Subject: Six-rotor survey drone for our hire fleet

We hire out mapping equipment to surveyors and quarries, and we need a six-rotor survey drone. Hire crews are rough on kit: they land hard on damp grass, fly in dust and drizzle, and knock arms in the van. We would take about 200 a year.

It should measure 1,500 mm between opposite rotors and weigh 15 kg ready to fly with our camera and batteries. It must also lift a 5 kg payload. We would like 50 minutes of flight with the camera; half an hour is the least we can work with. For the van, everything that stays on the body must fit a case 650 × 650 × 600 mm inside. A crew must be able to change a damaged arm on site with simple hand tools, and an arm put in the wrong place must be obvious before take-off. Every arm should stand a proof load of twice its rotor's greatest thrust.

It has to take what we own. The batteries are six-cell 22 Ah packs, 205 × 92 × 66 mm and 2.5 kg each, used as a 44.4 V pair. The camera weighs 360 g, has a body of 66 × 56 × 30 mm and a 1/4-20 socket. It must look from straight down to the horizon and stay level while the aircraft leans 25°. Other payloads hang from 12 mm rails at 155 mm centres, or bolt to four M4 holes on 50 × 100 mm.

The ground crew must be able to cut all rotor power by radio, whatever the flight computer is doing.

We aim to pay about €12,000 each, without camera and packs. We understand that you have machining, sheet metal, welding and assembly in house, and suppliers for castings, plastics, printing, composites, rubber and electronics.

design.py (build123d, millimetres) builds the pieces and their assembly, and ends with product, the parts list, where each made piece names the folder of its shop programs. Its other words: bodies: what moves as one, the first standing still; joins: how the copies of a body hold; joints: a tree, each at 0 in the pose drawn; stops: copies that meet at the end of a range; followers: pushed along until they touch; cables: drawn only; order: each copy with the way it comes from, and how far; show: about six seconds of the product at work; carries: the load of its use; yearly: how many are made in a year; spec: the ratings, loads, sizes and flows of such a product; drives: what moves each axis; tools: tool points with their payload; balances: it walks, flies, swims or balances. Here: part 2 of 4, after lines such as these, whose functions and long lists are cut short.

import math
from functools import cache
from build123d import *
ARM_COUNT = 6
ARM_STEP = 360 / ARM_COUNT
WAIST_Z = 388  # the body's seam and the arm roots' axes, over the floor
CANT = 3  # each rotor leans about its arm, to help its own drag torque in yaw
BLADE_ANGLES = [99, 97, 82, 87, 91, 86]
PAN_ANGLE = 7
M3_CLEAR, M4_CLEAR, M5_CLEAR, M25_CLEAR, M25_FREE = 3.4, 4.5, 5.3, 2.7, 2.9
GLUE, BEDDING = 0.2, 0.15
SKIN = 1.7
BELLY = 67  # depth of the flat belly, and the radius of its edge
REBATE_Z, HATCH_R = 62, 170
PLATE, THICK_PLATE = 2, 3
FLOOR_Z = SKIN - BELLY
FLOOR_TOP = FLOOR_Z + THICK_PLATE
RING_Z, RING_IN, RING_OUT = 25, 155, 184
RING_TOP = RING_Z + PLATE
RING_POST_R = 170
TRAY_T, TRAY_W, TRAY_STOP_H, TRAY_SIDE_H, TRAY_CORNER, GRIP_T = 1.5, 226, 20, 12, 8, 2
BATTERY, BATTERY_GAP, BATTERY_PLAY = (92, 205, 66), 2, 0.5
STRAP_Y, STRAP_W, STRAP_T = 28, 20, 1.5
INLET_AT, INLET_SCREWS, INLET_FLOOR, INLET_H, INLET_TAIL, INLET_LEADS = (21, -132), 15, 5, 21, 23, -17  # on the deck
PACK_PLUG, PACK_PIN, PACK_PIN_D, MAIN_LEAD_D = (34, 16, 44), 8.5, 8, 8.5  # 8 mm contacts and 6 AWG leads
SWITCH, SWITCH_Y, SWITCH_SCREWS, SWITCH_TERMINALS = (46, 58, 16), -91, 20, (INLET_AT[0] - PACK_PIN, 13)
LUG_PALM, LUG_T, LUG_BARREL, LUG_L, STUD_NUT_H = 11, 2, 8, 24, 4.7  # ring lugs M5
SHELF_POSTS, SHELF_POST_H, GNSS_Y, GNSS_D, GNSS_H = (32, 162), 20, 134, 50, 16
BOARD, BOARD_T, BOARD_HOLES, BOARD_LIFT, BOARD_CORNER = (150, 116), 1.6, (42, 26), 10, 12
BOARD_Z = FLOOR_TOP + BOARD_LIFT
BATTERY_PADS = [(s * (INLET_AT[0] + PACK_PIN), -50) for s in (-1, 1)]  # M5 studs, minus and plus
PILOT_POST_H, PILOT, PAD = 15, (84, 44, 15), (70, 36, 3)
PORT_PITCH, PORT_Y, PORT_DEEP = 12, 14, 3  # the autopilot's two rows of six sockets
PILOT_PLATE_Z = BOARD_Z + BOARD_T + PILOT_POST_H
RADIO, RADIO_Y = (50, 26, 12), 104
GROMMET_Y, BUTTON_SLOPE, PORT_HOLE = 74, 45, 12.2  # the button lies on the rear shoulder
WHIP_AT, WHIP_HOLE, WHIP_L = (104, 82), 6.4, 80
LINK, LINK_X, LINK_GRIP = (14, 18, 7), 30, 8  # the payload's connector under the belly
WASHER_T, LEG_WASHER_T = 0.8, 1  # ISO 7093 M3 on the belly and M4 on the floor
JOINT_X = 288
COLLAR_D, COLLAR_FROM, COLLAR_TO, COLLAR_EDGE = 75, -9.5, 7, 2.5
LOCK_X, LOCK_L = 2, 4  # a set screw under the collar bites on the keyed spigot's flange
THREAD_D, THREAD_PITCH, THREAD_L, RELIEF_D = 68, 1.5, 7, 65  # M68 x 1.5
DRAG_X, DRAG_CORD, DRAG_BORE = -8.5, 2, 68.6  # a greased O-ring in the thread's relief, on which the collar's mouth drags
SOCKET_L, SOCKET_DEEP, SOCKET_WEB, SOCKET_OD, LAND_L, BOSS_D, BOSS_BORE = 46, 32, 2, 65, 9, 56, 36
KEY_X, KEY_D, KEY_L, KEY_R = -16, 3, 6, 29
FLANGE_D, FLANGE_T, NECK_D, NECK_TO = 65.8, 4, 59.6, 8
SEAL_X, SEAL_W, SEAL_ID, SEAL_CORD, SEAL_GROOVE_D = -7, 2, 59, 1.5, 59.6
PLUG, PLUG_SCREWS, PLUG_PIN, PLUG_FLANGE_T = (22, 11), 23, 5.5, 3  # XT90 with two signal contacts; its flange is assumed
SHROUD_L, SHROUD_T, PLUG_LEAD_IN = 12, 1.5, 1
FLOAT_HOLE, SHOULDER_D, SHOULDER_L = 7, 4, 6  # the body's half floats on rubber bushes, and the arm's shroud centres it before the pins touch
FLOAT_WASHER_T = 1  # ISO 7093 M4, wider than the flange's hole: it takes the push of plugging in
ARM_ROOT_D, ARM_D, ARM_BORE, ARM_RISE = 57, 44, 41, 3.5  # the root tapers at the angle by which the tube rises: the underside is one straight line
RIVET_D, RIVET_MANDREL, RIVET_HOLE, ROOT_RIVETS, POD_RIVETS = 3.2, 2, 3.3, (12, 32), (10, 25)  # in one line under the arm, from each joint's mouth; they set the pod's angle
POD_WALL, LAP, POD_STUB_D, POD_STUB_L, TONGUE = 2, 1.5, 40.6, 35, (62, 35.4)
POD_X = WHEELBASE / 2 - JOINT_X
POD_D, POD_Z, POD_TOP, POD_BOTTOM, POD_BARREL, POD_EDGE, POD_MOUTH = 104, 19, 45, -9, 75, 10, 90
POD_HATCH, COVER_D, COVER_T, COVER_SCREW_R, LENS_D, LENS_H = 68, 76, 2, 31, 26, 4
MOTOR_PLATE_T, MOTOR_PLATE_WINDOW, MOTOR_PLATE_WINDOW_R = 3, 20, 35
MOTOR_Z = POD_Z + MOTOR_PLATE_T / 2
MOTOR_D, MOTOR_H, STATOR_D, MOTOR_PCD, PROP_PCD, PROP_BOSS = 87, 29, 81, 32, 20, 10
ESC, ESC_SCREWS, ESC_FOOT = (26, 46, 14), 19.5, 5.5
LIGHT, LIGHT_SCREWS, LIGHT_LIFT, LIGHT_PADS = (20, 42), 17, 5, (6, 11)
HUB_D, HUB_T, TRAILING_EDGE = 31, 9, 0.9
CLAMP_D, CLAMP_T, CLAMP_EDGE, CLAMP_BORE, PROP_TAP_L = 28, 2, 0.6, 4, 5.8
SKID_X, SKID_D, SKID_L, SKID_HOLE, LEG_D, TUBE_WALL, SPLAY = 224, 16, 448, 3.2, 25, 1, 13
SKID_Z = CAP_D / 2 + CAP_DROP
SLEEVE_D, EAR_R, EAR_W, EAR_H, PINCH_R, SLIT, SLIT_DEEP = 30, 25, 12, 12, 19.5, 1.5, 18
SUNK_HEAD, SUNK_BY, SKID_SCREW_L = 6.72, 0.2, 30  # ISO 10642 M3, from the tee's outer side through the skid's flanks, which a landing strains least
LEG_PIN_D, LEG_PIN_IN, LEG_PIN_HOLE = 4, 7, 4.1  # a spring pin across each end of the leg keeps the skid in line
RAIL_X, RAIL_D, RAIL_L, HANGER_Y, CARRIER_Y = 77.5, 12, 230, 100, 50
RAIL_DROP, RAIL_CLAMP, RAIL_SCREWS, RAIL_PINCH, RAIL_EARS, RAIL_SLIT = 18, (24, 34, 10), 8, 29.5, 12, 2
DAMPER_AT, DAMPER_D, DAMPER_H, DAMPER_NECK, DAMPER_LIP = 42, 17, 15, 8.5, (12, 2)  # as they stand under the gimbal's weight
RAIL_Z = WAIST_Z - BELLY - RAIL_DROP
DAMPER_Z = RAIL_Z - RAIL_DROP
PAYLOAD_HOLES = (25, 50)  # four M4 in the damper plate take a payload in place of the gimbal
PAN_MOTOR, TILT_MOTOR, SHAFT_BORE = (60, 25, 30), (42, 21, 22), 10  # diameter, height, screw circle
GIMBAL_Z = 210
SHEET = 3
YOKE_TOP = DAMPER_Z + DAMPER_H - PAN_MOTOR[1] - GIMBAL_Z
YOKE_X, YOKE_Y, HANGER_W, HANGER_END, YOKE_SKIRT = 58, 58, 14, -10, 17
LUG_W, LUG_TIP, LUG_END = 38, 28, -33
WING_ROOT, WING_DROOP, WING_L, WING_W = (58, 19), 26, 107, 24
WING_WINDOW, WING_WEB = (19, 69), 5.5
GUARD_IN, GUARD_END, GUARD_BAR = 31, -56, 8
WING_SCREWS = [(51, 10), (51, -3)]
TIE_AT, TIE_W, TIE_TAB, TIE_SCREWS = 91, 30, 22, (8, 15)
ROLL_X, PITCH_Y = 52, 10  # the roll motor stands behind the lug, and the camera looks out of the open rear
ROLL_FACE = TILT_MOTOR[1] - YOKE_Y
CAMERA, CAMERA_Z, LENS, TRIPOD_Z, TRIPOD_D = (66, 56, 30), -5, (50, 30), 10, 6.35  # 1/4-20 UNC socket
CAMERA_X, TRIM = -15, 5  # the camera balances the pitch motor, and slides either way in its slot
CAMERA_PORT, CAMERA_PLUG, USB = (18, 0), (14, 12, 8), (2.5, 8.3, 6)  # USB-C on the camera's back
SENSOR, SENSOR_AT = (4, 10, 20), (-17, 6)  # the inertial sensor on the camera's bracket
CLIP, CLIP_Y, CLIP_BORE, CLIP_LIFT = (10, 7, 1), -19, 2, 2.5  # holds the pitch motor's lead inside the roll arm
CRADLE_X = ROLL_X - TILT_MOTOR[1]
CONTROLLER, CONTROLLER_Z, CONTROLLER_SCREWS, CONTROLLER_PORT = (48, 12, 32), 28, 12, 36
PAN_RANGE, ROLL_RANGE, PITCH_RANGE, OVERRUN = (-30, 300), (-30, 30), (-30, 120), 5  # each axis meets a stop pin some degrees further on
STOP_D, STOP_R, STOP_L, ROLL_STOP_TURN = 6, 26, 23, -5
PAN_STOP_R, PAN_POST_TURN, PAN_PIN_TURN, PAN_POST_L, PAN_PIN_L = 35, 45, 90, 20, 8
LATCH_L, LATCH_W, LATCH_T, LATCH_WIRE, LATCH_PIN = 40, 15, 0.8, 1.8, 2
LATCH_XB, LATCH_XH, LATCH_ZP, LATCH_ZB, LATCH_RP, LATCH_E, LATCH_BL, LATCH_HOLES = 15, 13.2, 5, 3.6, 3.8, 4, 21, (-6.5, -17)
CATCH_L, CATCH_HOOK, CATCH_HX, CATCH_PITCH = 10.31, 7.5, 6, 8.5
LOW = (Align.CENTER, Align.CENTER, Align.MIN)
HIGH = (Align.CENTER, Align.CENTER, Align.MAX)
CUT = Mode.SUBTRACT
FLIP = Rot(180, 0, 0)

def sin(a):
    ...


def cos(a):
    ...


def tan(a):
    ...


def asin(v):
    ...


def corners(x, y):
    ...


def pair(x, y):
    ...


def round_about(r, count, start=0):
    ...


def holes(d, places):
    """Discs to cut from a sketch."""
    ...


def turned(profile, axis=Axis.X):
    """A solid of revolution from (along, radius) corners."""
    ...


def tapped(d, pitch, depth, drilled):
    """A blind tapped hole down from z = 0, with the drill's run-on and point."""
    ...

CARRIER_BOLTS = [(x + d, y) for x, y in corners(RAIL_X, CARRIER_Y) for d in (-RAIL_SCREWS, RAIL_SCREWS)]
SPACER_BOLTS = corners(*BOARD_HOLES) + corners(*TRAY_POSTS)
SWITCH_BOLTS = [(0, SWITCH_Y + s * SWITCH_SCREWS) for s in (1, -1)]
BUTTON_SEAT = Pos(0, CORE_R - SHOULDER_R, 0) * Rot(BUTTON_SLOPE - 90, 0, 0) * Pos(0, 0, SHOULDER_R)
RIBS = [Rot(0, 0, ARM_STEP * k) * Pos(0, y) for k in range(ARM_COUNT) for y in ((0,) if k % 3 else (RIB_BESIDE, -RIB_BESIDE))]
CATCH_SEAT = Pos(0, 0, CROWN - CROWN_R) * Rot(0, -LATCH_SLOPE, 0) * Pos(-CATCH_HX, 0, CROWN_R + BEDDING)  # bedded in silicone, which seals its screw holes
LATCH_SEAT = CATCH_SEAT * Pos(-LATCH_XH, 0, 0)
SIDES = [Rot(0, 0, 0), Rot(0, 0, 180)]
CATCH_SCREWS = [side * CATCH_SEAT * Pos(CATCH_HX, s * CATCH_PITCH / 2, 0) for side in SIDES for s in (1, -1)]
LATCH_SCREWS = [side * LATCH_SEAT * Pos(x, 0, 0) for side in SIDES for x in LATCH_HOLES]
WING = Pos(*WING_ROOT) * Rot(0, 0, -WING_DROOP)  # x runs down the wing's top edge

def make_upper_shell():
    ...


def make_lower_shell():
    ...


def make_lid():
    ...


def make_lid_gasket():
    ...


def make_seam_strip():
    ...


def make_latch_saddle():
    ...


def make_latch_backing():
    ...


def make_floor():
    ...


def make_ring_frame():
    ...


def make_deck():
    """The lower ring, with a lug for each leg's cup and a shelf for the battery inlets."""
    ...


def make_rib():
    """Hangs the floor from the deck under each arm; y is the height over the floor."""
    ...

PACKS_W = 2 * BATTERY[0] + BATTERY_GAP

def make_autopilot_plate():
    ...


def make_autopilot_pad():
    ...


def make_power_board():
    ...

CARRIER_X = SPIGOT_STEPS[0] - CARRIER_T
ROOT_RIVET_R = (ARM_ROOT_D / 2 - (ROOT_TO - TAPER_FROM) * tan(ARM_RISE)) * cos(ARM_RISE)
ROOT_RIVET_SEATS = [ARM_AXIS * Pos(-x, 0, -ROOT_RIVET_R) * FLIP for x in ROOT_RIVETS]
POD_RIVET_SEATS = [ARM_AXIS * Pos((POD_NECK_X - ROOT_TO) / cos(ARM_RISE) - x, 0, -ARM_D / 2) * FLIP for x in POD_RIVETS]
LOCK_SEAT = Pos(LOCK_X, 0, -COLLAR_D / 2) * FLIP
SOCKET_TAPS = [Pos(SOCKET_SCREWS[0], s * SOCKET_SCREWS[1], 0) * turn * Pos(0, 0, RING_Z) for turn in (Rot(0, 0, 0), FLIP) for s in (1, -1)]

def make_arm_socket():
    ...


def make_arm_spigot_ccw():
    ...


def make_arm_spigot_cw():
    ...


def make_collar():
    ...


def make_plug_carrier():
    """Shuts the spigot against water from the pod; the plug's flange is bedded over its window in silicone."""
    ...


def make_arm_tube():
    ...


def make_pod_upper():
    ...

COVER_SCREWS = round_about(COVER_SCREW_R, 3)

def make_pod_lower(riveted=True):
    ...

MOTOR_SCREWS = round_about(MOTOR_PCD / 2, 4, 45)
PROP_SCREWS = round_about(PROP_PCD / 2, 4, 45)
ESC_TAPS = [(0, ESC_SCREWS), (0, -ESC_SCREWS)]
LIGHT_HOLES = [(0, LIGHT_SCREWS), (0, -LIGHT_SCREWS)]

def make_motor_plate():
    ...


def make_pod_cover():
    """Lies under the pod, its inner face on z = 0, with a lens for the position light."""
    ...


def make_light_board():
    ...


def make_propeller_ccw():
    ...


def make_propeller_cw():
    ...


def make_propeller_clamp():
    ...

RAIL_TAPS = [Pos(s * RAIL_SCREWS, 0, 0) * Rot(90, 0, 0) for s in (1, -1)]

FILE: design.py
def rail_clamp_plan():
    (w, h, _), ear, neck = RAIL_CLAMP, RAIL_EARS / 2, RAIL_PINCH - 4
    with BuildSketch(mode=Mode.PRIVATE) as plan:
        Polygon((-w / 2, 0), (w / 2, 0), (w / 2, RAIL_DROP - 4), (ear, neck), (ear, h), (-ear, h), (-ear, neck), (-w / 2, RAIL_DROP - 4), align=None)
        fillet(plan.vertices().filter_by_position(Axis.Y, 1, neck), 4)
        fillet(plan.vertices().group_by(Axis.Y)[-1], 1)
    return plan.sketch


def make_rail_clamp():
    """Four hang the rails from the belly; four more, turned over, hang the damper plate from the rails."""
    plan = rail_clamp_plan()
    with BuildPart() as clamp:
        with BuildSketch():
            add(plan)
            with Locations((0, RAIL_DROP)):
                Circle(RAIL_D / 2 + 0.025, mode=CUT)
                Rectangle(RAIL_SLIT, RAIL_CLAMP[1], align=(Align.CENTER, Align.MIN), mode=CUT)
        extrude(amount=RAIL_CLAMP[2] / 2, both=True)
        with Locations(*RAIL_TAPS):
            add(tapped(3, 0.5, 8, 10), mode=CUT)
        with Locations(Pos(0, RAIL_PINCH) * Rot(0, 90, 0)):
            Cylinder(M3_CLEAR / 2, RAIL_EARS, align=LOW, mode=CUT)
            Cylinder(1.5, RAIL_EARS, align=HIGH, mode=CUT)
    return clamp.part


PAN_SCREWS = round_about(PAN_MOTOR[2] / 2, 4, 45)
TILT_SCREWS = round_about(TILT_MOTOR[2] / 2, 4, 45)
PAN_POST, PAN_PIN = round_about(PAN_STOP_R, 1, PAN_POST_TURN), round_about(PAN_STOP_R, 1, PAN_PIN_TURN)
ROLL_PIN, PITCH_PIN = round_about(STOP_R, 1, ROLL_STOP_TURN), round_about(STOP_R, 1)


def make_damper_plate():
    with BuildPart() as plate:
        with BuildSketch():
            RectangleRounded(2 * (RAIL_X + RAIL_SCREWS + 7), 2 * (CARRIER_Y + 9), 7)
            with Locations(*pair(RAIL_X + 10, 0)):
                RectangleRounded(70, 2 * CARRIER_Y - 26, 16, mode=CUT)
            Circle(PAN_STOP_R + STOP_D / 2 + 4, mode=CUT)
            add(holes(M3_CLEAR, CARRIER_BOLTS) + holes(4, corners(*PAYLOAD_HOLES)) + holes(DAMPER_NECK, corners(DAMPER_AT, DAMPER_AT)), mode=CUT)
        extrude(amount=THICK_PLATE)
    return plate.part


def make_floating_plate():
    with BuildPart() as plate:
        with BuildSketch():
            RectangleRounded(2 * DAMPER_AT + 20, 2 * DAMPER_AT + 20, 10)
            with PolarLocations(DAMPER_AT + 18, 4):
                Circle(30, mode=CUT)
            add(holes(SHAFT_BORE, [(0, 0)]) + holes(M3_CLEAR, PAN_SCREWS + PAN_POST) + holes(DAMPER_NECK, corners(DAMPER_AT, DAMPER_AT)), mode=CUT)
        extrude(amount=THICK_PLATE)
    return plate.part


def channel(plane, outer, span):
    """Bent sheet: a section through the outer corners, which turn left, run out span to each side. The inner radius is one thickness."""
    with BuildPart(mode=Mode.PRIVATE) as strip:
        with BuildSketch(plane):
            with BuildLine():
                FilletPolyline(*outer, radius=2 * SHEET)
                offset(amount=SHEET, side=Side.LEFT, kind=Kind.INTERSECTION)
            make_face()
        extrude(amount=span, both=True)
    return strip.part


def drilled(plane, *groups, depth=2 * SHEET):
    """Holes through the one wall that lies on plane."""
    with BuildPart(mode=Mode.PRIVATE) as drills:
        with BuildSketch(plane):
            for d, places in groups:
                add(holes(d, places))
        extrude(amount=depth, both=True)
    return drills.part


WING_BOLTS = [(s * x, z) for x, z in WING_SCREWS for s in (1, -1)]
CONTROLLER_BOLTS = pair(CONTROLLER_SCREWS, CONTROLLER_Z)


def make_yoke():
    out, skirt = YOKE_Y + SHEET, YOKE_TOP - YOKE_SKIRT
    with BuildPart() as yoke:
        add(channel(Plane.YZ, [(out, LUG_END), (out, YOKE_TOP), (-out, YOKE_TOP), (-out, LUG_END)], YOKE_X))
        with BuildSketch(Plane.XZ) as flange:  # two hangers for the wings, and the lug for the roll motor
            Polygon((0, LUG_END), (LUG_TIP / 2, LUG_END), (LUG_W / 2, 0), (LUG_W / 2, skirt), (YOKE_X - HANGER_W, skirt), (YOKE_X - HANGER_W, HANGER_END),
                    (YOKE_X, HANGER_END), (YOKE_X, YOKE_TOP), (0, YOKE_TOP), align=None)
            fillet(flange.vertices().filter_by_position(Axis.Y, HANGER_END, skirt).filter_by(lambda v: v.X > 1), 4)
            fillet(flange.vertices().group_by(Axis.Y)[0].sort_by(Axis.X)[-1], LUG_TIP / 2)
            mirror(about=Plane.YZ)
        extrude(amount=out, both=True, mode=Mode.INTERSECT)
        with Locations((0, out, skirt)):  # the rear has no lug: the camera looks out there
            Box(LUG_W + 10, 2 * SHEET, skirt - LUG_END, align=HIGH, mode=CUT)
        add(drilled(Plane.XY.offset(YOKE_TOP), (SHAFT_BORE, [(0, 0)]), (M3_CLEAR, PAN_SCREWS + PAN_PIN), (28, pair(36, 28))), mode=CUT)
        add(drilled(Plane.XZ.offset(out), (2.5, WING_BOLTS), (M3_CLEAR, TILT_SCREWS + CONTROLLER_BOLTS), (SHAFT_BORE, [(0, 0), (0, CONTROLLER_PORT)])), mode=CUT)
        add(drilled(Plane.XZ.offset(-out), (2.5, WING_BOLTS)), mode=CUT)
    return yoke.part


TIE_BOLTS = [tuple((WING * Pos(TIE_AT + s * TIE_SCREWS[0], -TIE_SCREWS[1])).position)[:2] for s in (1, -1)]


def with_wing(root, blend):
    """The outline root, with a drooping wing, its window and its screw holes."""
    with BuildSketch(mode=Mode.PRIVATE) as plan:
        add(root)
        with Locations(WING):
            Rectangle(WING_L, WING_W, align=(Align.MIN, Align.MAX))
            with Locations((WING_WINDOW[0], -WING_WEB)):
                RectangleRounded(WING_WINDOW[1] - WING_WINDOW[0], WING_W - 2 * WING_WEB, 2, align=(Align.MIN, Align.MAX), mode=CUT)
        fillet(plan.vertices().sort_by_distance((WING_ROOT[0], WING_ROOT[1] - WING_W / cos(WING_DROOP), 0))[0], blend)
        fillet(plan.vertices().sort_by(Axis.X)[-2:] + plan.vertices().group_by(Axis.Y)[-1], 2)
        add(holes(M25_FREE, WING_SCREWS + TIE_BOLTS), mode=CUT)
    return plan.sketch


def make_wing_plate():
    """The front's gull wings, and between them the guard round the lug."""
    with BuildSketch() as guard:
        with Locations((0, GUARD_END)):
            Rectangle(WING_ROOT[0], WING_ROOT[1] - GUARD_END, align=Align.MIN)
        fillet(guard.vertices().group_by(Axis.Y)[0].sort_by(Axis.X)[-1], 27)
        with Locations((0, GUARD_END + GUARD_BAR)):
            RectangleRounded(2 * GUARD_IN, 100, 9, align=(Align.CENTER, Align.MIN), mode=CUT)
    half = with_wing(guard.sketch, 6)
    with BuildPart() as plate:
        with BuildSketch():
            add(half)
            mirror(about=Plane.YZ)
        extrude(amount=THICK_PLATE)
    return plate.part


def make_rear_wing():
    with BuildSketch() as root:
        with Locations(WING_ROOT):
            Rectangle(HANGER_W, WING_ROOT[1] - HANGER_END + 6, align=Align.MAX)
        fillet(root.vertices().group_by(Axis.Y)[0], 3)
    plan = with_wing(root.sketch, 3)
    with BuildPart() as wing:
        extrude(plan, THICK_PLATE)
    return wing.part


def make_wing_tie():
    out = YOKE_Y + SHEET
    with BuildPart() as tie:
        add(channel(Plane.YZ, [(out, -TIE_TAB), (out, 0), (-out, 0), (-out, -TIE_TAB)], TIE_W / 2))
        with BuildSketch():
            SlotOverall(52, 10, rotation=90)
        extrude(amount=-SHEET, mode=CUT)
        add(drilled(Plane.XZ, (2.5, pair(TIE_SCREWS[0], -TIE_SCREWS[1])), depth=out), mode=CUT)
    return tie.part


ROLL_W = TILT_MOTOR[2] + 8


def make_roll_arm():
    """From the roll motor round the camera's right side to the pitch motor; it carries the stop pins of both."""
    out, end = ROLL_X + SHEET, PITCH_Y + STOP_R + STOP_D
    with BuildPart() as arm:
        add(channel(Plane.XY, [(-ROLL_W / 2, ROLL_FACE), (out, ROLL_FACE), (out, end)], ROLL_W / 2))
        fillet(arm.edges().filter_by(Axis.Y).group_by(Axis.X)[0] + arm.edges().filter_by(Axis.X).group_by(Axis.Y)[-1], 12)
        add(drilled(Plane.XZ.offset(-ROLL_FACE), (SHAFT_BORE, [(0, 0)]), (M3_CLEAR, TILT_SCREWS + ROLL_PIN)), mode=CUT)
        add(drilled(Plane((out, PITCH_Y, 0), x_dir=(0, 1, 0), z_dir=(1, 0, 0)), (SHAFT_BORE, [(0, 0)]), (M3_CLEAR, TILT_SCREWS + PITCH_PIN)), mode=CUT)
    return arm.part


PITCH_STOPS = (PITCH_RANGE[0] - OVERRUN, PITCH_RANGE[1] + OVERRUN)


def make_camera_bracket():
    """Origin where the pitch axis passes the pan axis. The two straight edges of its cheek meet the pitch stop pin."""
    front, top, foot, pin = -CAMERA[1] / 2 - SHEET, TRIPOD_Z + 12, TRIPOD_Z - 12, asin(STOP_D / 2 / STOP_R)
    upper, lower, reach = pin - PITCH_STOPS[0], -pin - PITCH_STOPS[1], STOP_R + STOP_D
    with BuildPart() as bracket:
        add(channel(Plane.XY, [(CAMERA_X - TRIM - 9, front), (CRADLE_X, front), (CRADLE_X, reach)], reach))
        with BuildSketch(Plane.YZ) as side:
            Polygon((0, 0), (top / tan(upper), top), (front, top), (front, foot), (front + 2 * SHEET + 2, foot), (reach * cos(lower), reach * sin(lower)), align=None)
            fillet([v for v in side.vertices() if front + 1 < v.X and abs(v.Y) > 1], 1.5)
            Circle(ROLL_W / 2)
        extrude(amount=ROLL_X, both=True, mode=Mode.INTERSECT)
        fillet(bracket.edges().filter_by(Axis.Y).group_by(Axis.X)[0], 6)
        add(drilled(Plane.YZ.offset(CRADLE_X), (SHAFT_BORE, [(0, 0)]), (M3_CLEAR, TILT_SCREWS)), mode=CUT)
        with BuildSketch(Plane.XZ.offset(-front)):
            with Locations((CAMERA_X, TRIPOD_Z)):
                SlotCenterToCenter(2 * TRIM, 6.6)
        extrude(amount=-SHEET, mode=CUT)
    return bracket.part


# ======================================================================== Bought units

def make_motor_base():
    with BuildPart() as base:
        with BuildSketch():
            Circle(STATOR_D / 2 - 2)
            add(holes(14, round_about(30, 6)), mode=CUT)
        extrude(amount=3)
        Cylinder(MOTOR_PCD / 2 + 5, 6.5, align=LOW)
        Cylinder(13, 22.5, align=LOW)  # bearing tube
        add(turned([(0, 0), (0, 11), (7.5, 11), (7.5, 9.5), (16.5, 9.5), (16.5, 11), (22.5, 11), (22.5, 0)], Axis.Z), mode=CUT)
        with Locations(*MOTOR_SCREWS):
            Cylinder(2, 6.2, align=LOW, mode=CUT)
    return base.part


def make_motor_stator():
    with BuildPart() as stator:
        add(turned([(10, 13), (10, 26), (7, 27), (7, STATOR_D / 2 - 2), (10, STATOR_D / 2 - 1.5), (10, STATOR_D / 2), (21, STATOR_D / 2), (21, STATOR_D / 2 - 1.5),
                    (24.5, STATOR_D / 2 - 2), (24.5, 31), (21, 30), (21, 13)], Axis.Z))
        with PolarLocations(STATOR_D / 2, 36):  # between the coils
            Box(22, 1, 60, mode=CUT)
    return stator.part


def make_motor_bell():
    top, gap = MOTOR_H - 1.5, STATOR_D / 2 + 0.3
    with BuildPart() as bell:
        add(turned([(0.3, 0), (0.3, 6.5), (1.4, 6.5), (1.4, 4.97), (22.6, 4.97), (22.6, 6.5), (23.2, 6.5), (23.2, HUB_D / 2 - 0.5), (top - 2, HUB_D / 2 + 1), (top - 2, gap), (5, gap),
                    (5, MOTOR_D / 2), (top - 1, MOTOR_D / 2), (top, MOTOR_D / 2 - 1), (top, HUB_D / 2 - 0.5), (MOTOR_H, HUB_D / 2 - 0.5), (MOTOR_H, PROP_BOSS / 2 - 0.05),
                    (MOTOR_H + 3.5, PROP_BOSS / 2 - 0.05), (MOTOR_H + 4, PROP_BOSS / 2 - 0.55), (MOTOR_H + 4, 0)], Axis.Z))
        with BuildSketch(Plane.XY.offset(top)):  # cooling windows
            with PolarLocations(35.5, 8):
                SlotOverall(16, 7, rotation=90)
            add(holes(9, round_about(24, 8, 22.5)))
        extrude(amount=-3, mode=CUT)
        with Locations(*[(x, y, MOTOR_H) for x, y in PROP_SCREWS]):
            Cylinder(1.5, PROP_TAP_L, align=HIGH, mode=CUT)
    return bell.part


def make_motor_bearing():
    return turned([(0, 5), (0, 11), (6, 11), (6, 5)], Axis.Z)  # 6900 ZZ


def make_speed_controller():
    """Hangs by two feet from z = 0."""
    with BuildPart() as esc:
        Box(ESC[0], ESC[1], ESC_FOOT, align=HIGH)
        Box(ESC[0], 2 * ESC_SCREWS - 7, ESC[2], align=HIGH)
        fillet(esc.edges().filter_by(Axis.Z).filter_by(lambda e: abs(e.center().Y) > ESC_SCREWS), 3)
        Box(ESC[0], 2 * ESC_SCREWS - 7, 3, align=HIGH, mode=CUT)  # clears the motor's screws
        with Locations(*ESC_TAPS):
            Hole(M25_FREE / 2)
    return esc.part


def keyed(size, grow=0):
    """A connector's outline, with two corners off on its plus side."""
    with BuildSketch(mode=Mode.PRIVATE) as plan:
        Rectangle(size[0] + 2 * grow, size[1] + 2 * grow)
        chamfer(plan.vertices().group_by(Axis.X)[-1], 2.5 + grow * 0.6)
    return plan.sketch


def plug_flange(wide, hole):
    with BuildSketch(mode=Mode.PRIVATE) as plan:
        SlotCenterToCenter(2 * PLUG_SCREWS, wide)
        RectangleRounded(PLUG[0] + 8, PLUG[1] + 4, 3)
        add(holes(hole, pair(PLUG_SCREWS, 0)), mode=CUT)
    return plan.sketch


PLUG_FACE = CARRIER_X - PLUG_FLANGE_T - 1  # where the two halves meet
FLOAT_L = SHOULDER_L - FLOAT_WASHER_T
FLOAT_LIP = (FLOAT_L - PLUG_FLANGE_T) / 2
SOCKET_NOSE, PLUG_TAIL, PLUG_L = SOCKET_L + FLOAT_LIP + PLUG_FACE - 0.5, 8, 14


def make_power_socket():
    """The live half. Its flange lies under z = 0; the recessed contacts look up."""
    nose, flange = keyed(PLUG), plug_flange(FLOAT_HOLE + 5, FLOAT_HOLE)
    with BuildPart() as socket:
        extrude(nose, SOCKET_NOSE)
        chamfer(socket.edges().group_by(Axis.Z)[-1], PLUG_LEAD_IN)
        extrude(nose, -PLUG_TAIL)
        extrude(flange, -PLUG_FLANGE_T)
        with Locations((0, 0, SOCKET_NOSE)):
            with Locations(*pair(PLUG_PIN, 0)):
                Cylinder(2.3, 12, align=HIGH, mode=CUT)
            with Locations((0, 3), (0, -3)):
                Cylinder(0.55, 8, align=HIGH, mode=CUT)
    return socket.part


def make_float_bush():
    bore, neck, lip = SHOULDER_D / 2, FLOAT_HOLE / 2, FLOAT_HOLE / 2 + 1.5
    return turned([(0, bore), (0, lip), (FLOAT_LIP, lip), (FLOAT_LIP, neck), (FLOAT_L - FLOAT_LIP, neck), (FLOAT_L - FLOAT_LIP, lip), (FLOAT_L, lip), (FLOAT_L, bore)], Axis.Z)


def make_arm_plug():
    """Its face lies on z = 0; the sprung pins point down inside the shroud, and press on their sockets."""
    body, shroud, mouth, flange = keyed(PLUG), keyed(PLUG, SHROUD_T), keyed(PLUG, 0.1), plug_flange(8, M3_CLEAR)
    with BuildPart() as plug:
        extrude(shroud, -SHROUD_L)
        extrude(mouth, -SHROUD_L, mode=CUT)
        chamfer(plug.faces().sort_by(Axis.Z)[0].inner_wires()[0].edges(), PLUG_LEAD_IN)
        extrude(shroud, 1)
        extrude(Pos(0, 0, 1) * flange, PLUG_FLANGE_T)
        extrude(body, PLUG_L)
        with Locations(*pair(PLUG_PIN, 0)):
            Cylinder(2.32, 10, align=HIGH)
        with Locations((0, 3), (0, -3)):
            Cylinder(0.56, 7, align=HIGH)
    return plug.part


def make_battery_inlet():
    """The aircraft's half, with its pins deep in a shroud. Its flange stands on z = 0, and the leads leave its tail sideways."""
    shroud, mouth, tail = keyed(PACK_PLUG, 2), keyed(PACK_PLUG, 0.1), keyed(PACK_PLUG)
    with BuildPart() as inlet:
        extrude(shroud, INLET_H)
        extrude(Pos(0, 0, INLET_FLOOR) * mouth, INLET_H, mode=CUT)
        chamfer(inlet.faces().sort_by(Axis.Z)[-1].inner_wires()[0].edges(), PLUG_LEAD_IN)
        with BuildSketch():
            SlotCenterToCenter(2 * INLET_SCREWS, 8, rotation=90)
            add(holes(M3_CLEAR, [(0, INLET_SCREWS), (0, -INLET_SCREWS)]), mode=CUT)
        extrude(amount=PLUG_FLANGE_T)
        extrude(tail, -INLET_TAIL)
        with Locations(*pair(PACK_PIN, 0)):
            Cylinder(PACK_PIN_D / 2 + 0.02, INLET_H - 3, align=LOW)
    return inlet.part


def make_battery_plug():
    """The pack's half, whose live contacts are recessed."""
    body = keyed(PACK_PLUG)
    with BuildPart() as plug:
        extrude(body, PACK_PLUG[2])
        with Locations(*pair(PACK_PIN, 0)):
            Cylinder(PACK_PIN_D / 2, INLET_H - INLET_FLOOR, align=LOW, mode=CUT)
    return plug.part


def make_ring_lug():
    """Its palm lies on z = 0, and the barrel points to -y."""
    with BuildPart() as lug:
        with BuildSketch():
            Circle(LUG_PALM / 2)
            Rectangle(LUG_BARREL, LUG_L / 2, align=(Align.CENTER, Align.MAX))
            Circle(M5_CLEAR / 2, mode=CUT)
        extrude(amount=LUG_T)
        with Locations(Pos(0, -LUG_L, LUG_BARREL / 2 + 0.1) * Rot(-90, 0, 0)):
            Cylinder(LUG_BARREL / 2 + 0.05, LUG_L - LUG_PALM + 2, align=LOW)
    return lug.part


def cased(size, edge=2):
    with BuildPart() as case:
        Box(*size, align=LOW)
        fillet(case.edges().filter_by(Axis.Z), edge)
        chamfer(case.edges().group_by(Axis.Z)[-1], edge / 3)
    return case.part


def make_battery():
    with BuildPart() as pack:
        Box(*BATTERY, align=LOW)
        fillet(pack.edges().filter_by(Axis.Y), 4)
    return pack.part


def make_battery_strap():
    high = TRAY_T + GRIP_T + BATTERY[2]
    with BuildPart() as strap:
        with BuildSketch(Plane.XZ):
            with Locations((0, high / 2)):
                for grow, mode in ((STRAP_T, Mode.ADD), (0, CUT)):
                    RectangleRounded(PACKS_W + 2 * grow, high + 2 * grow, 0.2 + grow, mode=mode)
        extrude(amount=STRAP_W / 2, both=True)
    return strap.part


def make_autopilot():
    with BuildPart() as case:
        add(cased(PILOT, 4))
        with Locations((0, 0, PILOT[2])):
            with GridLocations(PORT_PITCH, 2 * PORT_Y, 6, 2):  # keyed sockets
                Box(9, 4, PORT_DEEP, align=HIGH, mode=CUT)
    return case.part


def make_radio():
    return cased(RADIO)


def make_gnss_receiver():
    with BuildPart() as puck:
        Cylinder(GNSS_D / 2, GNSS_H, align=LOW)
        fillet(puck.edges().sort_by(Axis.Z)[-1], 6)
    return puck.part


def make_whip_antenna():
    return turned([(10, 0), (10, 3), (0, 3), (0, 5), (-20, 5), (-WHIP_L + 2, 3.5), (-WHIP_L, 2), (-WHIP_L, 0)], Axis.Z)


BUTTON_BARREL, BUTTON_HEAD, BUTTON_CAP, BUTTON_DEEP, BUTTON_TAB, BUTTON_TABS = 12, (14, 1.5), 9, 18, 5, 2.5
NUT_SAG = 0.35  # the nut's corners bear on the hollow of the shell


def make_arming_button():
    with BuildPart() as body:
        Cylinder(BUTTON_HEAD[0] / 2, BUTTON_HEAD[1], align=LOW)
        chamfer(body.edges().sort_by(Axis.Z)[-1], 0.8)
        Cylinder(BUTTON_BARREL / 2, 12, align=HIGH)
        Cylinder(BUTTON_BARREL / 2 - 1, BUTTON_DEEP, align=HIGH)
        with Locations(*[(x, y, -BUTTON_DEEP) for x, y in pair(BUTTON_TABS, 0)]):
            Box(0.5, 2.2, BUTTON_TAB, align=HIGH)
            with Locations(Pos(0, 0, 2 - BUTTON_TAB) * Rot(0, 90, 0)):
                Cylinder(0.6, 1, mode=CUT)
        with Locations((0, 0, -2.6)):
            Cylinder(BUTTON_CAP / 2 + 0.1, 9, align=LOW, mode=CUT)
    return body.part


def make_button_cap():
    with BuildPart() as cap:
        with Locations((0, 0, -1)):
            Cylinder(BUTTON_CAP / 2, 2.8, align=LOW)
        fillet(cap.edges().sort_by(Axis.Z)[-1], 0.25)
    return cap.part


def make_button_nut():
    with BuildPart() as ring:
        with BuildSketch(Plane.XY.offset(-2)):
            RegularPolygon(7, 6, major_radius=False)
            Circle(BUTTON_BARREL / 2 + 0.04, mode=CUT)
        extrude(amount=-3)
    return ring.part


def make_grommet():
    panel, flange, groove, bore = 1.5, 2, 12, 8
    with BuildPart() as grommet:
        with Locations((0, 0, flange / 2), (0, 0, -panel - flange / 2)):
            Cylinder(8, flange)
        fillet(grommet.edges(), 0.4 * flange)
        Cylinder(groove / 2, panel, align=HIGH)
        Cylinder(bore / 2, 20, mode=CUT)
        fillet(grommet.edges().filter_by(GeomType.CIRCLE).filter_by(lambda e: abs(e.radius - bore / 2) < 0.01), 0.2 * flange)
    return grommet.part


def make_damper():
    """A hollow ball whose necks are pulled through the two plates; the lower plate's top lies on z = 0."""
    neck, lip, middle = DAMPER_NECK / 2, DAMPER_LIP[0] / 2, DAMPER_H / 2
    with BuildPart() as damper:
        with BuildSketch(Plane.XZ):
            with BuildLine():
                Polyline((lip, 0), (neck, 0), (neck, -THICK_PLATE), (lip, -THICK_PLATE), (lip - 1.5, -THICK_PLATE - DAMPER_LIP[1]), (neck - 1.5, -THICK_PLATE - DAMPER_LIP[1]),
                         (neck - 1.5, 1.5), (lip - 1, 1.5))
                mirror(about=Plane.XZ.offset(-middle))
                ThreePointArc((lip, 0), (DAMPER_D / 2, middle), (lip, DAMPER_H))
                ThreePointArc((lip - 1, 1.5), (DAMPER_D / 2 - 1.5, middle), (lip - 1, DAMPER_H - 1.5))
            make_face()
        revolve(axis=Axis.Z)
    return damper.part


def make_payload_socket():
    """Hangs from z = 0; the leads enter at x = 0, the plug from the other end."""
    with BuildPart() as socket:
        Box(*LINK, align=(Align.MIN, Align.CENTER, Align.MAX))
        with Locations((LINK[0], 0, -LINK[2] / 2)):
            Box(2 * LINK_GRIP, LINK[1] - 2, LINK[2] - 2, mode=CUT)
    return socket.part


def make_payload_plug():
    with BuildPart() as plug:
        with Locations((LINK[0], 0, -LINK[2] / 2)):
            Box(2 * LINK_GRIP, LINK[1] - 2.1, LINK[2] - 2.1)
    return plug.part


def make_main_switch():
    with BuildPart() as case:
        add(cased(SWITCH, 3))
        with Locations((0, SWITCH_SCREWS), (0, -SWITCH_SCREWS)):
            Cylinder(1.5, 6, align=LOW, mode=CUT)
        with Locations(*[(x, y, SWITCH[2]) for x, y in pair(*SWITCH_TERMINALS)]):
            Cylinder(2.5, 8, align=HIGH, mode=CUT)
    return case.part


def gimbal_stator(d, high, circle):
    with BuildPart() as stator:
        add(turned([(0, SHAFT_BORE / 2), (0, d / 2), (5, d / 2), (5, d / 2 - 4), (high - 5.2, d / 2 - 4), (high - 5.2, SHAFT_BORE / 2)], Axis.Z))
        with Locations(*round_about(circle / 2, 4, 45)):
            Cylinder(1.5, 4.5, align=LOW, mode=CUT)
    return stator.part


def gimbal_rotor(d, high, circle):
    with BuildPart() as rotor:
        add(turned([(high, SHAFT_BORE / 2), (high, d / 2 - 1), (high - 1, d / 2), (5.2, d / 2), (5.2, d / 2 - 3.9), (high - 5, d / 2 - 3.9), (high - 5, SHAFT_BORE / 2)], Axis.Z))
        with Locations(*[(x, y, high) for x, y in round_about(circle / 2, 4, 45)]):
            Cylinder(1.5, 4.5, align=HIGH, mode=CUT)
    return rotor.part


def make_gimbal_controller():
    """Its back lies on z = 0."""
    with BuildPart() as case:
        add(cased((CONTROLLER[0], CONTROLLER[2], CONTROLLER[1]), 4))
        with Locations(*pair(CONTROLLER_SCREWS, 0)):
            Cylinder(1.5, 5, align=LOW, mode=CUT)
    return case.part


def make_camera():
    r, end = LENS[0] / 2, CAMERA_Z - LENS[1]
    with BuildPart() as camera:
        with Locations((0, 0, CAMERA_Z)):
            add(cased(CAMERA, 5))
        add(turned([(CAMERA_Z, 0), (CAMERA_Z, r), (end + 16, r), (end + 15, r - 1), (end + 12, r - 1), (end + 11, r), (end + 2, r), (end, r - 2), (end, r - 6), (end + 3, r - 10), (end + 2, 0)], Axis.Z))
        with Locations(Pos(0, -CAMERA[1] / 2, TRIPOD_Z) * Rot(90, 0, 0)):
            Cylinder(TRIPOD_D / 2, 7.5, align=HIGH, mode=CUT)
        with Locations((*CAMERA_PORT, CAMERA_Z + CAMERA[2])):
            Box(USB[0], USB[1], USB[2] + 0.5, align=HIGH, mode=CUT)
    return camera.part


def make_camera_plug():
    with BuildPart() as plug:
        add(cased(CAMERA_PLUG))
        Box(USB[0] + 0.02, USB[1] + 0.02, USB[2], align=HIGH)
    return plug.part


def make_inertial_sensor():
    with BuildPart() as sensor:
        Box(*SENSOR, align=(Align.MAX, Align.CENTER, Align.CENTER))
        fillet(sensor.edges().filter_by(Axis.X), 1)
    return sensor.part


def make_latch_base():
    lever = LATCH_W - 2 * LATCH_WIRE - 2
    wide, ear = lever - 2 * LATCH_T - 0.3, LATCH_RP - LATCH_T - 0.3
    with BuildPart() as base:
        with Locations(((ear - LATCH_BL) / 2, 0, LATCH_T / 2)):
            Box(LATCH_BL + ear, wide, LATCH_T)
        fillet(base.edges().filter_by(Axis.Z).group_by(Axis.X)[0], wide / 3)
        with BuildSketch(Plane.XZ):  # two ears carry the pivot
            with Locations((0, LATCH_ZP)):
                Circle(ear)
            with Locations((0, LATCH_ZP / 2)):
                Rectangle(2 * ear, LATCH_ZP)
        extrude(amount=wide / 2, both=True)
        with Locations((0, 0, LATCH_T)):
            Box(3 * ear, wide - 2 * LATCH_T, LATCH_W, align=LOW, mode=CUT)
        with Locations(*[(x, 0, LATCH_T) for x in LATCH_HOLES]):
            Hole(M25_CLEAR / 2)
        with Locations(Location((0, 0, LATCH_ZP), (90, 0, 0))):
            Cylinder(LATCH_PIN / 2, lever + 1.4)
            with Locations((0, 0, lever / 2 + 0.4), (0, 0, -lever / 2 - 0.4)):
                Cylinder(LATCH_PIN * 0.8, 0.6)
    return base.part


def make_latch_lever():
    wide, top, tail = LATCH_W - 2 * LATCH_WIRE - 2, LATCH_ZP + LATCH_RP, LATCH_XB - LATCH_L
    with BuildPart() as lever:
        with BuildSketch(Plane.XZ):
            for x, z, r in ((0, LATCH_ZP, LATCH_RP), (-LATCH_E, LATCH_ZB, LATCH_WIRE / 2 + LATCH_T), (0.72 * tail, top - LATCH_T, LATCH_T)):
                with Locations((x, z)):
                    Circle(r)
            make_hull()
        extrude(amount=wide / 2, both=True)
        with Locations((0, 0, top - LATCH_T)):
            Box(4 * LATCH_L, wide - 2 * LATCH_T, LATCH_W, align=HIGH, mode=CUT)
        with Locations((LATCH_L / 2, 0, top)):
            Box(LATCH_L, wide - 2 * LATCH_T, 4 * LATCH_T, mode=CUT)
        with BuildSketch(Plane.XZ):  # the finger tab
            Polygon((0.7 * tail, top - LATCH_T), (0.7 * tail, top), (0.85 * tail, top), (tail, top + 2 * LATCH_T), (tail, top + LATCH_T), (0.85 * tail, top - LATCH_T), align=None)
        extrude(amount=wide / 2, both=True)
        for x, z, d in ((0, LATCH_ZP, LATCH_PIN), (-LATCH_E, LATCH_ZB, LATCH_WIRE)):
            with Locations(Location((x, 0, z), (90, 0, 0))):
                Cylinder(d / 2 + 0.05, 2 * wide, mode=CUT)
    return lever.part


def make_latch_bail():
    y, back, nose = (LATCH_W - LATCH_WIRE) / 2, -LATCH_E - LATCH_WIRE / 2, LATCH_XB - LATCH_WIRE / 2
    inner = LATCH_W / 2 - LATCH_WIRE - 1 - LATCH_T
    with BuildPart() as bail:
        with BuildLine():
            path = FilletPolyline((back, -y, LATCH_ZB), (nose, -y, LATCH_ZB), (nose, y, LATCH_ZB), (back, y, LATCH_ZB), radius=1.3 * LATCH_WIRE)
        with BuildSketch(Plane((back, -y, LATCH_ZB), x_dir=(0, 1, 0), z_dir=(1, 0, 0))):
            Circle(LATCH_WIRE / 2)
        sweep(path=path)
        with Locations(*[Location((-LATCH_E, s * (inner + y) / 2, LATCH_ZB), (90, 0, 0)) for s in (1, -1)]):
            Cylinder(LATCH_WIRE / 2, y - inner)
    return bail.part


def make_latch_catch():
    rear, top = CATCH_L - LATCH_T, LATCH_ZB + 0.75 * LATCH_WIRE
    with BuildPart() as plate:
        with Locations(((rear + 0.2) / 2, 0, LATCH_T / 2)):
            Box(rear - 0.2, LATCH_W, LATCH_T)
        fillet(plate.edges().filter_by(Axis.Z), 1.5 * LATCH_T)
        with BuildSketch(Plane.XZ):  # the hook
            with Locations((-LATCH_T / 2, top / 2 + LATCH_T / 2)):
                Rectangle(LATCH_T, top - LATCH_T)
            with Locations((0, LATCH_T)):
                Circle(LATCH_T)
            with Locations((LATCH_WIRE, top)):
                Circle(LATCH_WIRE + LATCH_T)
                Circle(LATCH_WIRE, mode=CUT)
                Rectangle(CATCH_L, 6 * LATCH_WIRE, align=(Align.MIN, Align.CENTER), mode=CUT)
            with Locations((LATCH_WIRE / 2, top - 1.5 * LATCH_WIRE)):
                Rectangle(LATCH_WIRE, 3 * LATCH_WIRE, mode=CUT)
            with Locations((LATCH_T, LATCH_T / 2)):
                Rectangle(2 * LATCH_T, LATCH_T)
        extrude(amount=CATCH_HOOK / 2, both=True)
        with Locations(*[(CATCH_HX, s * CATCH_PITCH / 2, LATCH_T) for s in (1, -1)]):
            Hole(M25_CLEAR / 2)
    return plate.part


# ======================================================================== Standard parts

@cache
def screw(d, length, head_d, head_h, key, dome=0):
    """The head bears on z = 0, the shank points down."""
    crown = [(head_h, head_d / 2 - 0.25), (head_h - 0.25, head_d / 2)] if not dome else [(head_h, key * 0.62), (0.62 * head_h, 0.39 * head_d), (dome * head_h, head_d / 2)]
    with BuildPart() as part:
        add(turned([(-length, 0), (head_h, 0), *crown, (0, head_d / 2), (0, d / 2), (0.12 * d - length, d / 2), (-length, 0.38 * d)], Axis.Z))
        with BuildSketch(Plane.XY.offset(head_h)):
            RegularPolygon(key / 2, 6, major_radius=False)
        extrude(amount=-0.55 * head_h, mode=CUT)
    return part.part


def cap_screw(length):
    return screw(3, length, 5.5, 3, 2.5)  # ISO 4762 M3


def button_screw(d, length):
    return screw(d, length, 1.9 * d, 0.55 * d, {2.5: 1.5, 3: 2, 4: 2.5, 5: 3}[d], 0.15)  # ISO 7380


def tapping_screw(d, length):
    head_d, head_h = 1.9 * d, 0.83 * d
    with BuildPart() as part:
        add(turned([(-length, 0), (head_h, 0), (head_h, 0.33 * head_d), (0.55 * head_h, head_d / 2), (0, head_d / 2), (0, d / 2), (0.8 * d - length, d / 2), (-length, 0.1 * d)], Axis.Z))
        with Locations((0, 0, head_h)):
            for turn in (0, 90):
                Box(0.5 * head_d, 0.2 * d, 0.5 * head_h, rotation=(0, 0, turn), align=HIGH, mode=CUT)
    return part.part


@cache
def nut(d, flats, high, collar=0):
    with BuildPart() as part:
        with BuildSketch():
            RegularPolygon(flats / 2, 6, major_radius=False)
        extrude(amount=high)
        if collar:
            Cylinder(flats / 2 - 0.2, high + collar, align=LOW)
        Cylinder(d / 2, 3 * (high + collar), mode=CUT)
    return part.part

@cache
def spacer(length):
    return turned([(0, 1.5), (0, 2.8), (0.2, 3), (length - 0.2, 3), (length, 2.8), (length, 1.5)], Axis.Z)


def make_key_pin():
    r = KEY_D / 2
    return turned([(0, 0), (0, r - 0.3), (0.3, r), (KEY_L - 0.3, r), (KEY_L, r - 0.3), (KEY_L, 0)], Axis.Z)


def o_ring(bore, cord):
    with BuildPart() as ring:
        Torus((bore + cord) / 2, cord / 2)
    return ring.part


def make_leg_pin():
    wall, slot = 0.8, 0.48
    with BuildPart() as pin:
        Cylinder(LEG_PIN_D / 2, SLEEVE_D, align=HIGH)
        chamfer(pin.edges().filter_by(GeomType.CIRCLE), 0.75, wall / 2)
        Cylinder(LEG_PIN_D / 2 - wall, SLEEVE_D, align=HIGH, mode=CUT)
        with Locations((0, -LEG_PIN_D / 2, 0)):
            Box(slot, LEG_PIN_D, SLEEVE_D, align=HIGH, mode=CUT)
    return pin.part


def make_skid_screw():
    with BuildPart() as part:
        add(turned([(-SKID_SCREW_L, 0), (0, 0), (0, SUNK_HEAD / 2), (1.5 - SUNK_HEAD / 2, 1.5), (0.3 - SKID_SCREW_L, 1.5), (-SKID_SCREW_L, 1.2)], Axis.Z))
        with BuildSketch():
            RegularPolygon(1, 6, major_radius=False)
        extrude(amount=-1.3, mode=CUT)
    return part.part


def make_autopilot_post():
    flats, stud, undercut = 5.5, 6, 0.75
    with BuildPart() as part:
        Cylinder(0.59 * flats, PILOT_POST_H, align=LOW)
        chamfer(part.edges().filter_by(GeomType.CIRCLE), 0.08 * flats)
        with BuildSketch():
            RegularPolygon(flats / 2, 6, major_radius=False, rotation=30)
        extrude(amount=PILOT_POST_H, mode=Mode.INTERSECT)
        with Locations((0, 0, PILOT_POST_H)):
            Cylinder(1.5, stud, align=HIGH, mode=CUT)
        Cylinder(1.175, undercut, align=HIGH)
        with Locations((0, 0, -undercut)):
            Cylinder(1.5, stud - undercut, align=HIGH)
        chamfer(part.edges().group_by(Axis.Z)[0], 0.3)
    return part.part


def large_washer(d, bore, thick):
    return turned([(0, bore / 2), (0, 1.5 * d), (thick, 1.5 * d), (thick, bore / 2)], Axis.Z)  # ISO 7093


def make_collar_screw():
    with BuildPart() as part:
        add(turned([(-LOCK_L, 0), (0, 0), (0, 1.5), (0.36 - LOCK_L, 1.5), (-LOCK_L, 1.15)], Axis.Z))
        with BuildSketch():
            RegularPolygon(0.75, 6, major_radius=False)
        extrude(amount=-1.5, mode=CUT)
    return part.part


ROOT_GRIP, POD_GRIP = ROOT_RIVET_R - ARM_BORE / 2, (ARM_D - POD_STUB_D) / 2 + POD_WALL


def rivet_body(grip):
    """A blind rivet as set; the head bears on z = 0."""
    head, rim, crown, bulb, bore = 6.7, 0.45, 1.3, 4.6, RIVET_MANDREL / 2
    with BuildPart() as body:
        with BuildSketch(Plane.XZ):
            with BuildLine():
                Polyline((head / 2, rim), (head / 2, 0), (RIVET_D / 2, 0), (RIVET_D / 2, -grip))
                Spline((RIVET_D / 2, -grip), (bulb / 2, -grip - 0.4 * RIVET_D), (0.54 * RIVET_D, -grip - RIVET_D), tangents=((1, 0), (-0.2, -1)))  # swollen by the mandrel
                Polyline((0.54 * RIVET_D, -grip - RIVET_D), (bore, -grip - RIVET_D), (bore, crown))
                ThreePointArc((bore, crown), (0.32 * head, rim + 0.72 * (crown - rim)), (head / 2, rim))
            make_face()
        revolve(axis=Axis.Z)
    return body.part


def rivet_mandrel(grip):
    top, tail = 0.39, -grip - RIVET_D
    with BuildPart() as mandrel:
        with Locations((0, 0, (top + tail) / 2)):
            Cylinder(RIVET_MANDREL / 2, top - tail)  # broken off inside the head
        with Locations((0, 0, tail - 0.2 * RIVET_D)):
            Cylinder(0.46 * RIVET_D, 0.4 * RIVET_D)
        fillet(mandrel.edges().group_by(Axis.Z)[0], 0.25 * RIVET_D)
    return mandrel.part


def make_cable_bush():
    shank = SHAFT_BORE / 2 - 0.05
    return turned([(1, 4.5), (1, 6.5), (0, 6.5), (0, shank), (0.4 - SHEET, shank), (0.1 - SHEET, 4.7), (0.1 - SHEET, 4), (0.5, 4)], Axis.Z)


def make_lead_clip():
    """Its sticky back lies on z = 0, and the lead runs along y."""
    with BuildPart() as clip:
        Box(*CLIP, align=LOW)
        with BuildSketch(Plane.XZ):
            with Locations((0, CLIP_LIFT)):
                Circle(CLIP_BORE)
                Circle(CLIP_BORE / 2, mode=CUT)
                Rectangle(0.6 * CLIP_BORE, CLIP_BORE, align=(Align.CENTER, Align.MIN), mode=CUT)
        extrude(amount=CLIP[1] / 2, both=True)
    return clip.part


def make_shoulder_screw():
    with BuildPart() as part:
        add(turned([(-7, 0), (SHOULDER_L + 3, 0), (SHOULDER_L + 3, 3.5), (SHOULDER_L, 3.5), (SHOULDER_L, SHOULDER_D / 2), (0, SHOULDER_D / 2), (0, 1.1), (-1.5, 1.1), (-1.5, 1.5), (-7, 1.5)], Axis.Z))
        with BuildSketch(Plane.XY.offset(SHOULDER_L + 3)):
            RegularPolygon(1, 6, major_radius=False)
        extrude(amount=-1.5, mode=CUT)
    return part.part


# ======================================================================== Places

UP, DOWN = (0, 0, 1), (0, 0, -1)
OUTWARD = Location(Plane((0, 0, 0), x_dir=(0, 1, 0), z_dir=(1, 0, 0)))
FORWARD, REARWARD = Rot(90, 0, 0), Rot(-90, 0, 0)
BODY = Pos(0, 0, WAIST_Z)
BELLY_FACE, FLOOR_FACE = BODY * Pos(0, 0, -BELLY), BODY * Pos(0, 0, FLOOR_TOP)
ARMING = BODY * BUTTON_SEAT * Pos(0, 0, -0.08)
STUBS = [BODY * Rot(0, 0, ARM_STEP * k) for k in range(ARM_COUNT)]
JOINTS = [stub * Pos(JOINT_X, 0, 0) for stub in STUBS]
HANDS = [(-1) ** k for k in range(ARM_COUNT)]  # 1 turns anticlockwise, seen from above
KEYED = [joint * Rot(90 - 90 * hand, 0, 0) for joint, hand in zip(JOINTS, HANDS)]
ARMS = [joint * Rot(CANT * hand, 0, 0) for joint, hand in zip(JOINTS, HANDS)]
ROOT_RIVET_PLACES, POD_RIVET_PLACES = ([arm * seat for arm in ARMS for seat in seats] for seats in (ROOT_RIVET_SEATS, POD_RIVET_SEATS))
PODS = [arm * Pos(POD_X, 0, 0) for arm in ARMS]
MOTORS = [pod * Pos(0, 0, MOTOR_Z) for pod in PODS]
UNDER_PLATES = [motor * Pos(0, 0, -MOTOR_PLATE_T) for motor in MOTORS]
COVERS = [pod * Pos(0, 0, POD_BOTTOM) for pod in PODS]
ROTORS = [motor * Rot(0, 0, angle) for motor, angle in zip(MOTORS, BLADE_ANGLES)]
HUBS = [rotor * Pos(0, 0, MOTOR_H) for rotor in ROTORS]
ARM_SOCKETS = [joint * Pos(-SOCKET_L - FLOAT_LIP, 0, 0) * OUTWARD for joint in JOINTS]
ARM_PLUGS = [joint * Pos(PLUG_FACE, 0, 0) * OUTWARD for joint in JOINTS]
LOCKS = [joint * LOCK_SEAT * Pos(0, 0, LOCK_L - (COLLAR_D - FLANGE_D) / 2) for joint in JOINTS]
INLETS = [BODY * Pos(x, y, -RING_Z) for x, y in pair(*INLET_AT)]
MAIN_SWITCH = FLOOR_FACE * Pos(0, SWITCH_Y, 0)
LUGS = [BODY * Pos(x, y, BOARD_Z + BOARD_T + STUD_NUT_H) for x, y in BATTERY_PADS] + [MAIN_SWITCH * Pos(x, y, SWITCH[2]) for x, y in pair(*SWITCH_TERMINALS)[::-1]]
PACKS = pair((BATTERY[0] + BATTERY_GAP) / 2, 0)
RING_POSTS = round_about(RING_POST_R, ARM_COUNT, ARM_STEP / 2)
LEGS = [side * Pos(SKID_X, 0, SKID_Z) * Rot(0, -SPLAY, 0) for side in SIDES]
LATCHES = [BODY * side * LATCH_SEAT for side in SIDES]
HANGERS = [Pos(x, y, RAIL_Z + RAIL_DROP) * SIDES[x < 0] * REARWARD for x, y in corners(RAIL_X, HANGER_Y)]
CARRIERS = [Pos(x, y, DAMPER_Z) * SIDES[x < 0] * FORWARD for x, y in corners(RAIL_X, CARRIER_Y)]
FLOAT = Pos(0, 0, DAMPER_Z + DAMPER_H)
GIMBAL = Pos(0, 0, GIMBAL_Z) * Rot(0, 0, PAN_ANGLE)
PAN = GIMBAL * Pos(0, 0, YOKE_TOP + PAN_MOTOR[1]) * FLIP
ROLL = GIMBAL * Pos(0, -YOKE_Y, 0) * REARWARD
PITCH = GIMBAL * Pos(ROLL_X, PITCH_Y, 0) * Rot(0, -90, 0)
CRADLE = GIMBAL * Pos(0, PITCH_Y, 0)
CAMERA_SEAT = CRADLE * Pos(CAMERA_X, 0, 0)
STOP_SEATS = [GIMBAL * Pos(0, ROLL_FACE, 0) * FORWARD * Pos(*ROLL_PIN[0]), PITCH * Pos(0, STOP_R)]  # roll and pitch
WINGS = [GIMBAL * side * Pos(0, -YOKE_Y - SHEET, 0) * FORWARD for side in SIDES]
TIES = [GIMBAL * side * Pos(WING_ROOT[0], 0, WING_ROOT[1]) * Rot(0, WING_DROOP, 0) * Pos(TIE_AT, 0, 0) for side in SIDES]
PILOT_Z = PILOT_PLATE_Z + PLATE + PAD[2]
PAYLOAD_LINK = BELLY_FACE * Pos(LINK_X, GROMMET_Y, 0)


def at(places, shape, points=((0, 0),), z=0, turn=Rot(0, 0, 0)):
    """A copy of shape at each of the points, in each of the places."""
    return [place * Pos(x, y, z) * turn * shape for place in (places if isinstance(places, list) else [places]) for x, y in points]


if __name__ == "__main__":
    m3 = {length: button_screw(3, length) for length in (6, 8, 10, 16)}
    m25 = {length: button_screw(2.5, length) for length in (6, 8)}
    m4 = {length: button_screw(4, length) for length in (8, 14)}
    tilt_stator, tilt_rotor = gimbal_stator(*TILT_MOTOR), gimbal_rotor(*TILT_MOTOR)
    assembly = Compound(children=[
        BODY * make_lower_shell(),  # Lower shell-1
        BODY * make_upper_shell(),  # Upper shell-1
        *at(STUBS, make_seam_strip(), turn=Rot(0, 0, ARM_STEP / 2)),  # Seam strip
        BODY * make_lid(),  # Lid-1
        BODY * Pos(0, 0, REBATE_Z) * make_lid_gasket(),  # Lid gasket-1
        *at(LATCHES, make_latch_saddle()),  # Latch saddle
        *at(LATCHES, make_latch_backing()),  # Latch backing
        *at(LATCHES, make_latch_base()),  # Latch base
        *at(LATCHES, make_latch_lever()),  # Latch lever
        *at(LATCHES, make_latch_bail()),  # Latch bail
        *at([BODY * place for place in LATCH_SCREWS], tapping_screw(2.2, 13), z=LATCH_T),  # Latch screw
        *at([BODY * side * CATCH_SEAT for side in SIDES], make_latch_catch()),  # Latch catch
        *at([BODY * place for place in CATCH_SCREWS], m25[6], z=LATCH_T),  # Catch screw
        *at([BODY * place for place in CATCH_SCREWS], nut(2.5, 5, 2, 0.75), z=-BEDDING - SKIN - 0.06, turn=FLIP),  # Catch nut

        BODY * Pos(0, 0, FLOOR_Z) * make_floor(),  # Floor-1
        *at([FLOOR_FACE * rib for rib in RIBS], make_rib(), turn=FORWARD),  # Rib
        BODY * Pos(0, 0, -RING_TOP) * make_deck(),  # Deck-1
        BODY * Pos(0, 0, RING_Z) * make_ring_frame(),  # Ring frame-1
        *at(BODY, spacer(2 * RING_Z), RING_POSTS, -RING_Z),  # Ring post
        *at([BODY * FLIP, BODY], m3[8], RING_POSTS, RING_TOP),  # Ring post screw
        *at(KEYED, make_arm_socket()),  # Arm socket
        *at(JOINTS, o_ring(RELIEF_D, DRAG_CORD), [(DRAG_X, 0)], turn=OUTWARD),  # Drag ring
        *at([joint * tap for joint in JOINTS for tap in SOCKET_TAPS], m3[10], z=PLATE),  # Socket screw
        *at(KEYED, make_key_pin(), [(KEY_X, 0)], KEY_R),  # Key pin
        *at(ARM_SOCKETS, make_power_socket()),  # Power socket
        *at(ARM_SOCKETS, make_float_bush(), pair(PLUG_SCREWS, 0), FLOAT_LIP, FLIP),  # Float bush
        *at(ARM_SOCKETS, large_washer(4, 4.3, FLOAT_WASHER_T), pair(PLUG_SCREWS, 0), FLOAT_LIP - FLOAT_L, FLIP),  # Float washer
        *at(ARM_SOCKETS, make_shoulder_screw(), pair(PLUG_SCREWS, 0), FLOAT_LIP, FLIP),  # Power socket screw

        *at(KEYED[0::2], make_arm_spigot_ccw()),  # Arm spigot CCW
        *at(KEYED[1::2], make_arm_spigot_cw()),  # Arm spigot CW
        *at(JOINTS, make_collar()),  # Collar
        *at(LOCKS, make_collar_screw()),  # Collar screw
        *at(JOINTS, o_ring(SEAL_ID, SEAL_CORD), [(SEAL_X, 0)], turn=OUTWARD),  # O-ring
        *at(KEYED, make_plug_carrier(), [(CARRIER_X, 0)], turn=OUTWARD),  # Plug carrier
        *at(ARM_PLUGS, make_arm_plug()),  # Arm plug
        *at(ARM_PLUGS, m3[6], pair(PLUG_SCREWS, 0), CARRIER_X - PLUG_FACE - PLUG_FLANGE_T, FLIP),  # Arm plug screw
        *at(ARMS, make_arm_tube()),  # Arm tube
        *at(ROOT_RIVET_PLACES, rivet_body(ROOT_GRIP)),  # Root rivet
        *at(ROOT_RIVET_PLACES, rivet_mandrel(ROOT_GRIP)),  # Root rivet mandrel
        *at(POD_RIVET_PLACES, rivet_body(POD_GRIP)),  # Pod rivet
        *at(POD_RIVET_PLACES, rivet_mandrel(POD_GRIP)),  # Pod rivet mandrel
        *at(ARMS, make_pod_lower()),  # Pod lower half
        *at(ARMS, make_pod_upper()),  # Pod upper half
        *at(UNDER_PLATES, make_motor_plate()),  # Motor plate
        *at(MOTORS, make_motor_base()),  # Motor base
        *at(MOTORS, make_motor_stator()),  # Motor stator
        *at([motor * Pos(0, 0, z) for motor in MOTORS for z in (1.5, 16.5)], make_motor_bearing()),  # Motor bearing
        *at(ROTORS, make_motor_bell()),  # Motor bell
        *at(UNDER_PLATES, m4[8], MOTOR_SCREWS, turn=FLIP),  # Motor screw
        *at(UNDER_PLATES, make_speed_controller()),  # Speed controller
        *at(UNDER_PLATES, m25[8], ESC_TAPS, -ESC_FOOT, FLIP),  # Speed controller screw
        *at(COVERS, make_pod_cover()),  # Pod cover
        *at(COVERS, tapping_screw(2.9, 9.5), COVER_SCREWS, -COVER_T, FLIP),  # Cover screw
        *at(COVERS, make_light_board(), z=LIGHT_LIFT + BOARD_T, turn=FLIP),  # Light board
        *at(COVERS, tapping_screw(2.2, 6.5), LIGHT_HOLES, LIGHT_LIFT + BOARD_T),  # Light board screw
        *at(HUBS[0::2], make_propeller_ccw()),  # Propeller CCW
        *at(HUBS[1::2], make_propeller_cw()),  # Propeller CW
        *at(HUBS, make_propeller_clamp(), z=HUB_T),  # Propeller clamp
        *at(HUBS, m3[16], PROP_SCREWS, HUB_T + CLAMP_T),  # Propeller screw

        *at(FLOOR_FACE, spacer(BOARD_LIFT), corners(*BOARD_HOLES)),  # Board spacer
        BODY * Pos(0, 0, BOARD_Z) * make_power_board(),  # Power board-1
        *at(BODY, button_screw(5, 16), BATTERY_PADS, BOARD_Z, FLIP),  # Stud screw
        *at(BODY, nut(5, 8, STUD_NUT_H), BATTERY_PADS, BOARD_Z + BOARD_T),  # Stud nut
        *at(BODY, make_autopilot_post(), corners(*BOARD_HOLES), BOARD_Z + BOARD_T),  # Autopilot post
        *at(BELLY_FACE, large_washer(3, 3.2, WASHER_T), SPACER_BOLTS + SWITCH_BOLTS, -WASHER_T),  # Belly washer
        *at(BELLY_FACE, m3[10], corners(*BOARD_HOLES), -WASHER_T, FLIP),  # Board screw
        BODY * Pos(0, 0, PILOT_PLATE_Z) * make_autopilot_plate(),  # Autopilot plate-1
        *at(BODY, m3[6], corners(*BOARD_HOLES), PILOT_PLATE_Z + PLATE),  # Autopilot plate screw
        BODY * Pos(0, 0, PILOT_PLATE_Z + PLATE) * make_autopilot_pad(),  # Autopilot pad-1
        BODY * Pos(0, 0, PILOT_Z) * make_autopilot(),  # Autopilot-1
        FLOOR_FACE * Pos(0, RADIO_Y, 0) * make_radio(),  # Radio-1
        *at(BELLY_FACE, make_whip_antenna(), pair(*WHIP_AT)),  # Whip antenna
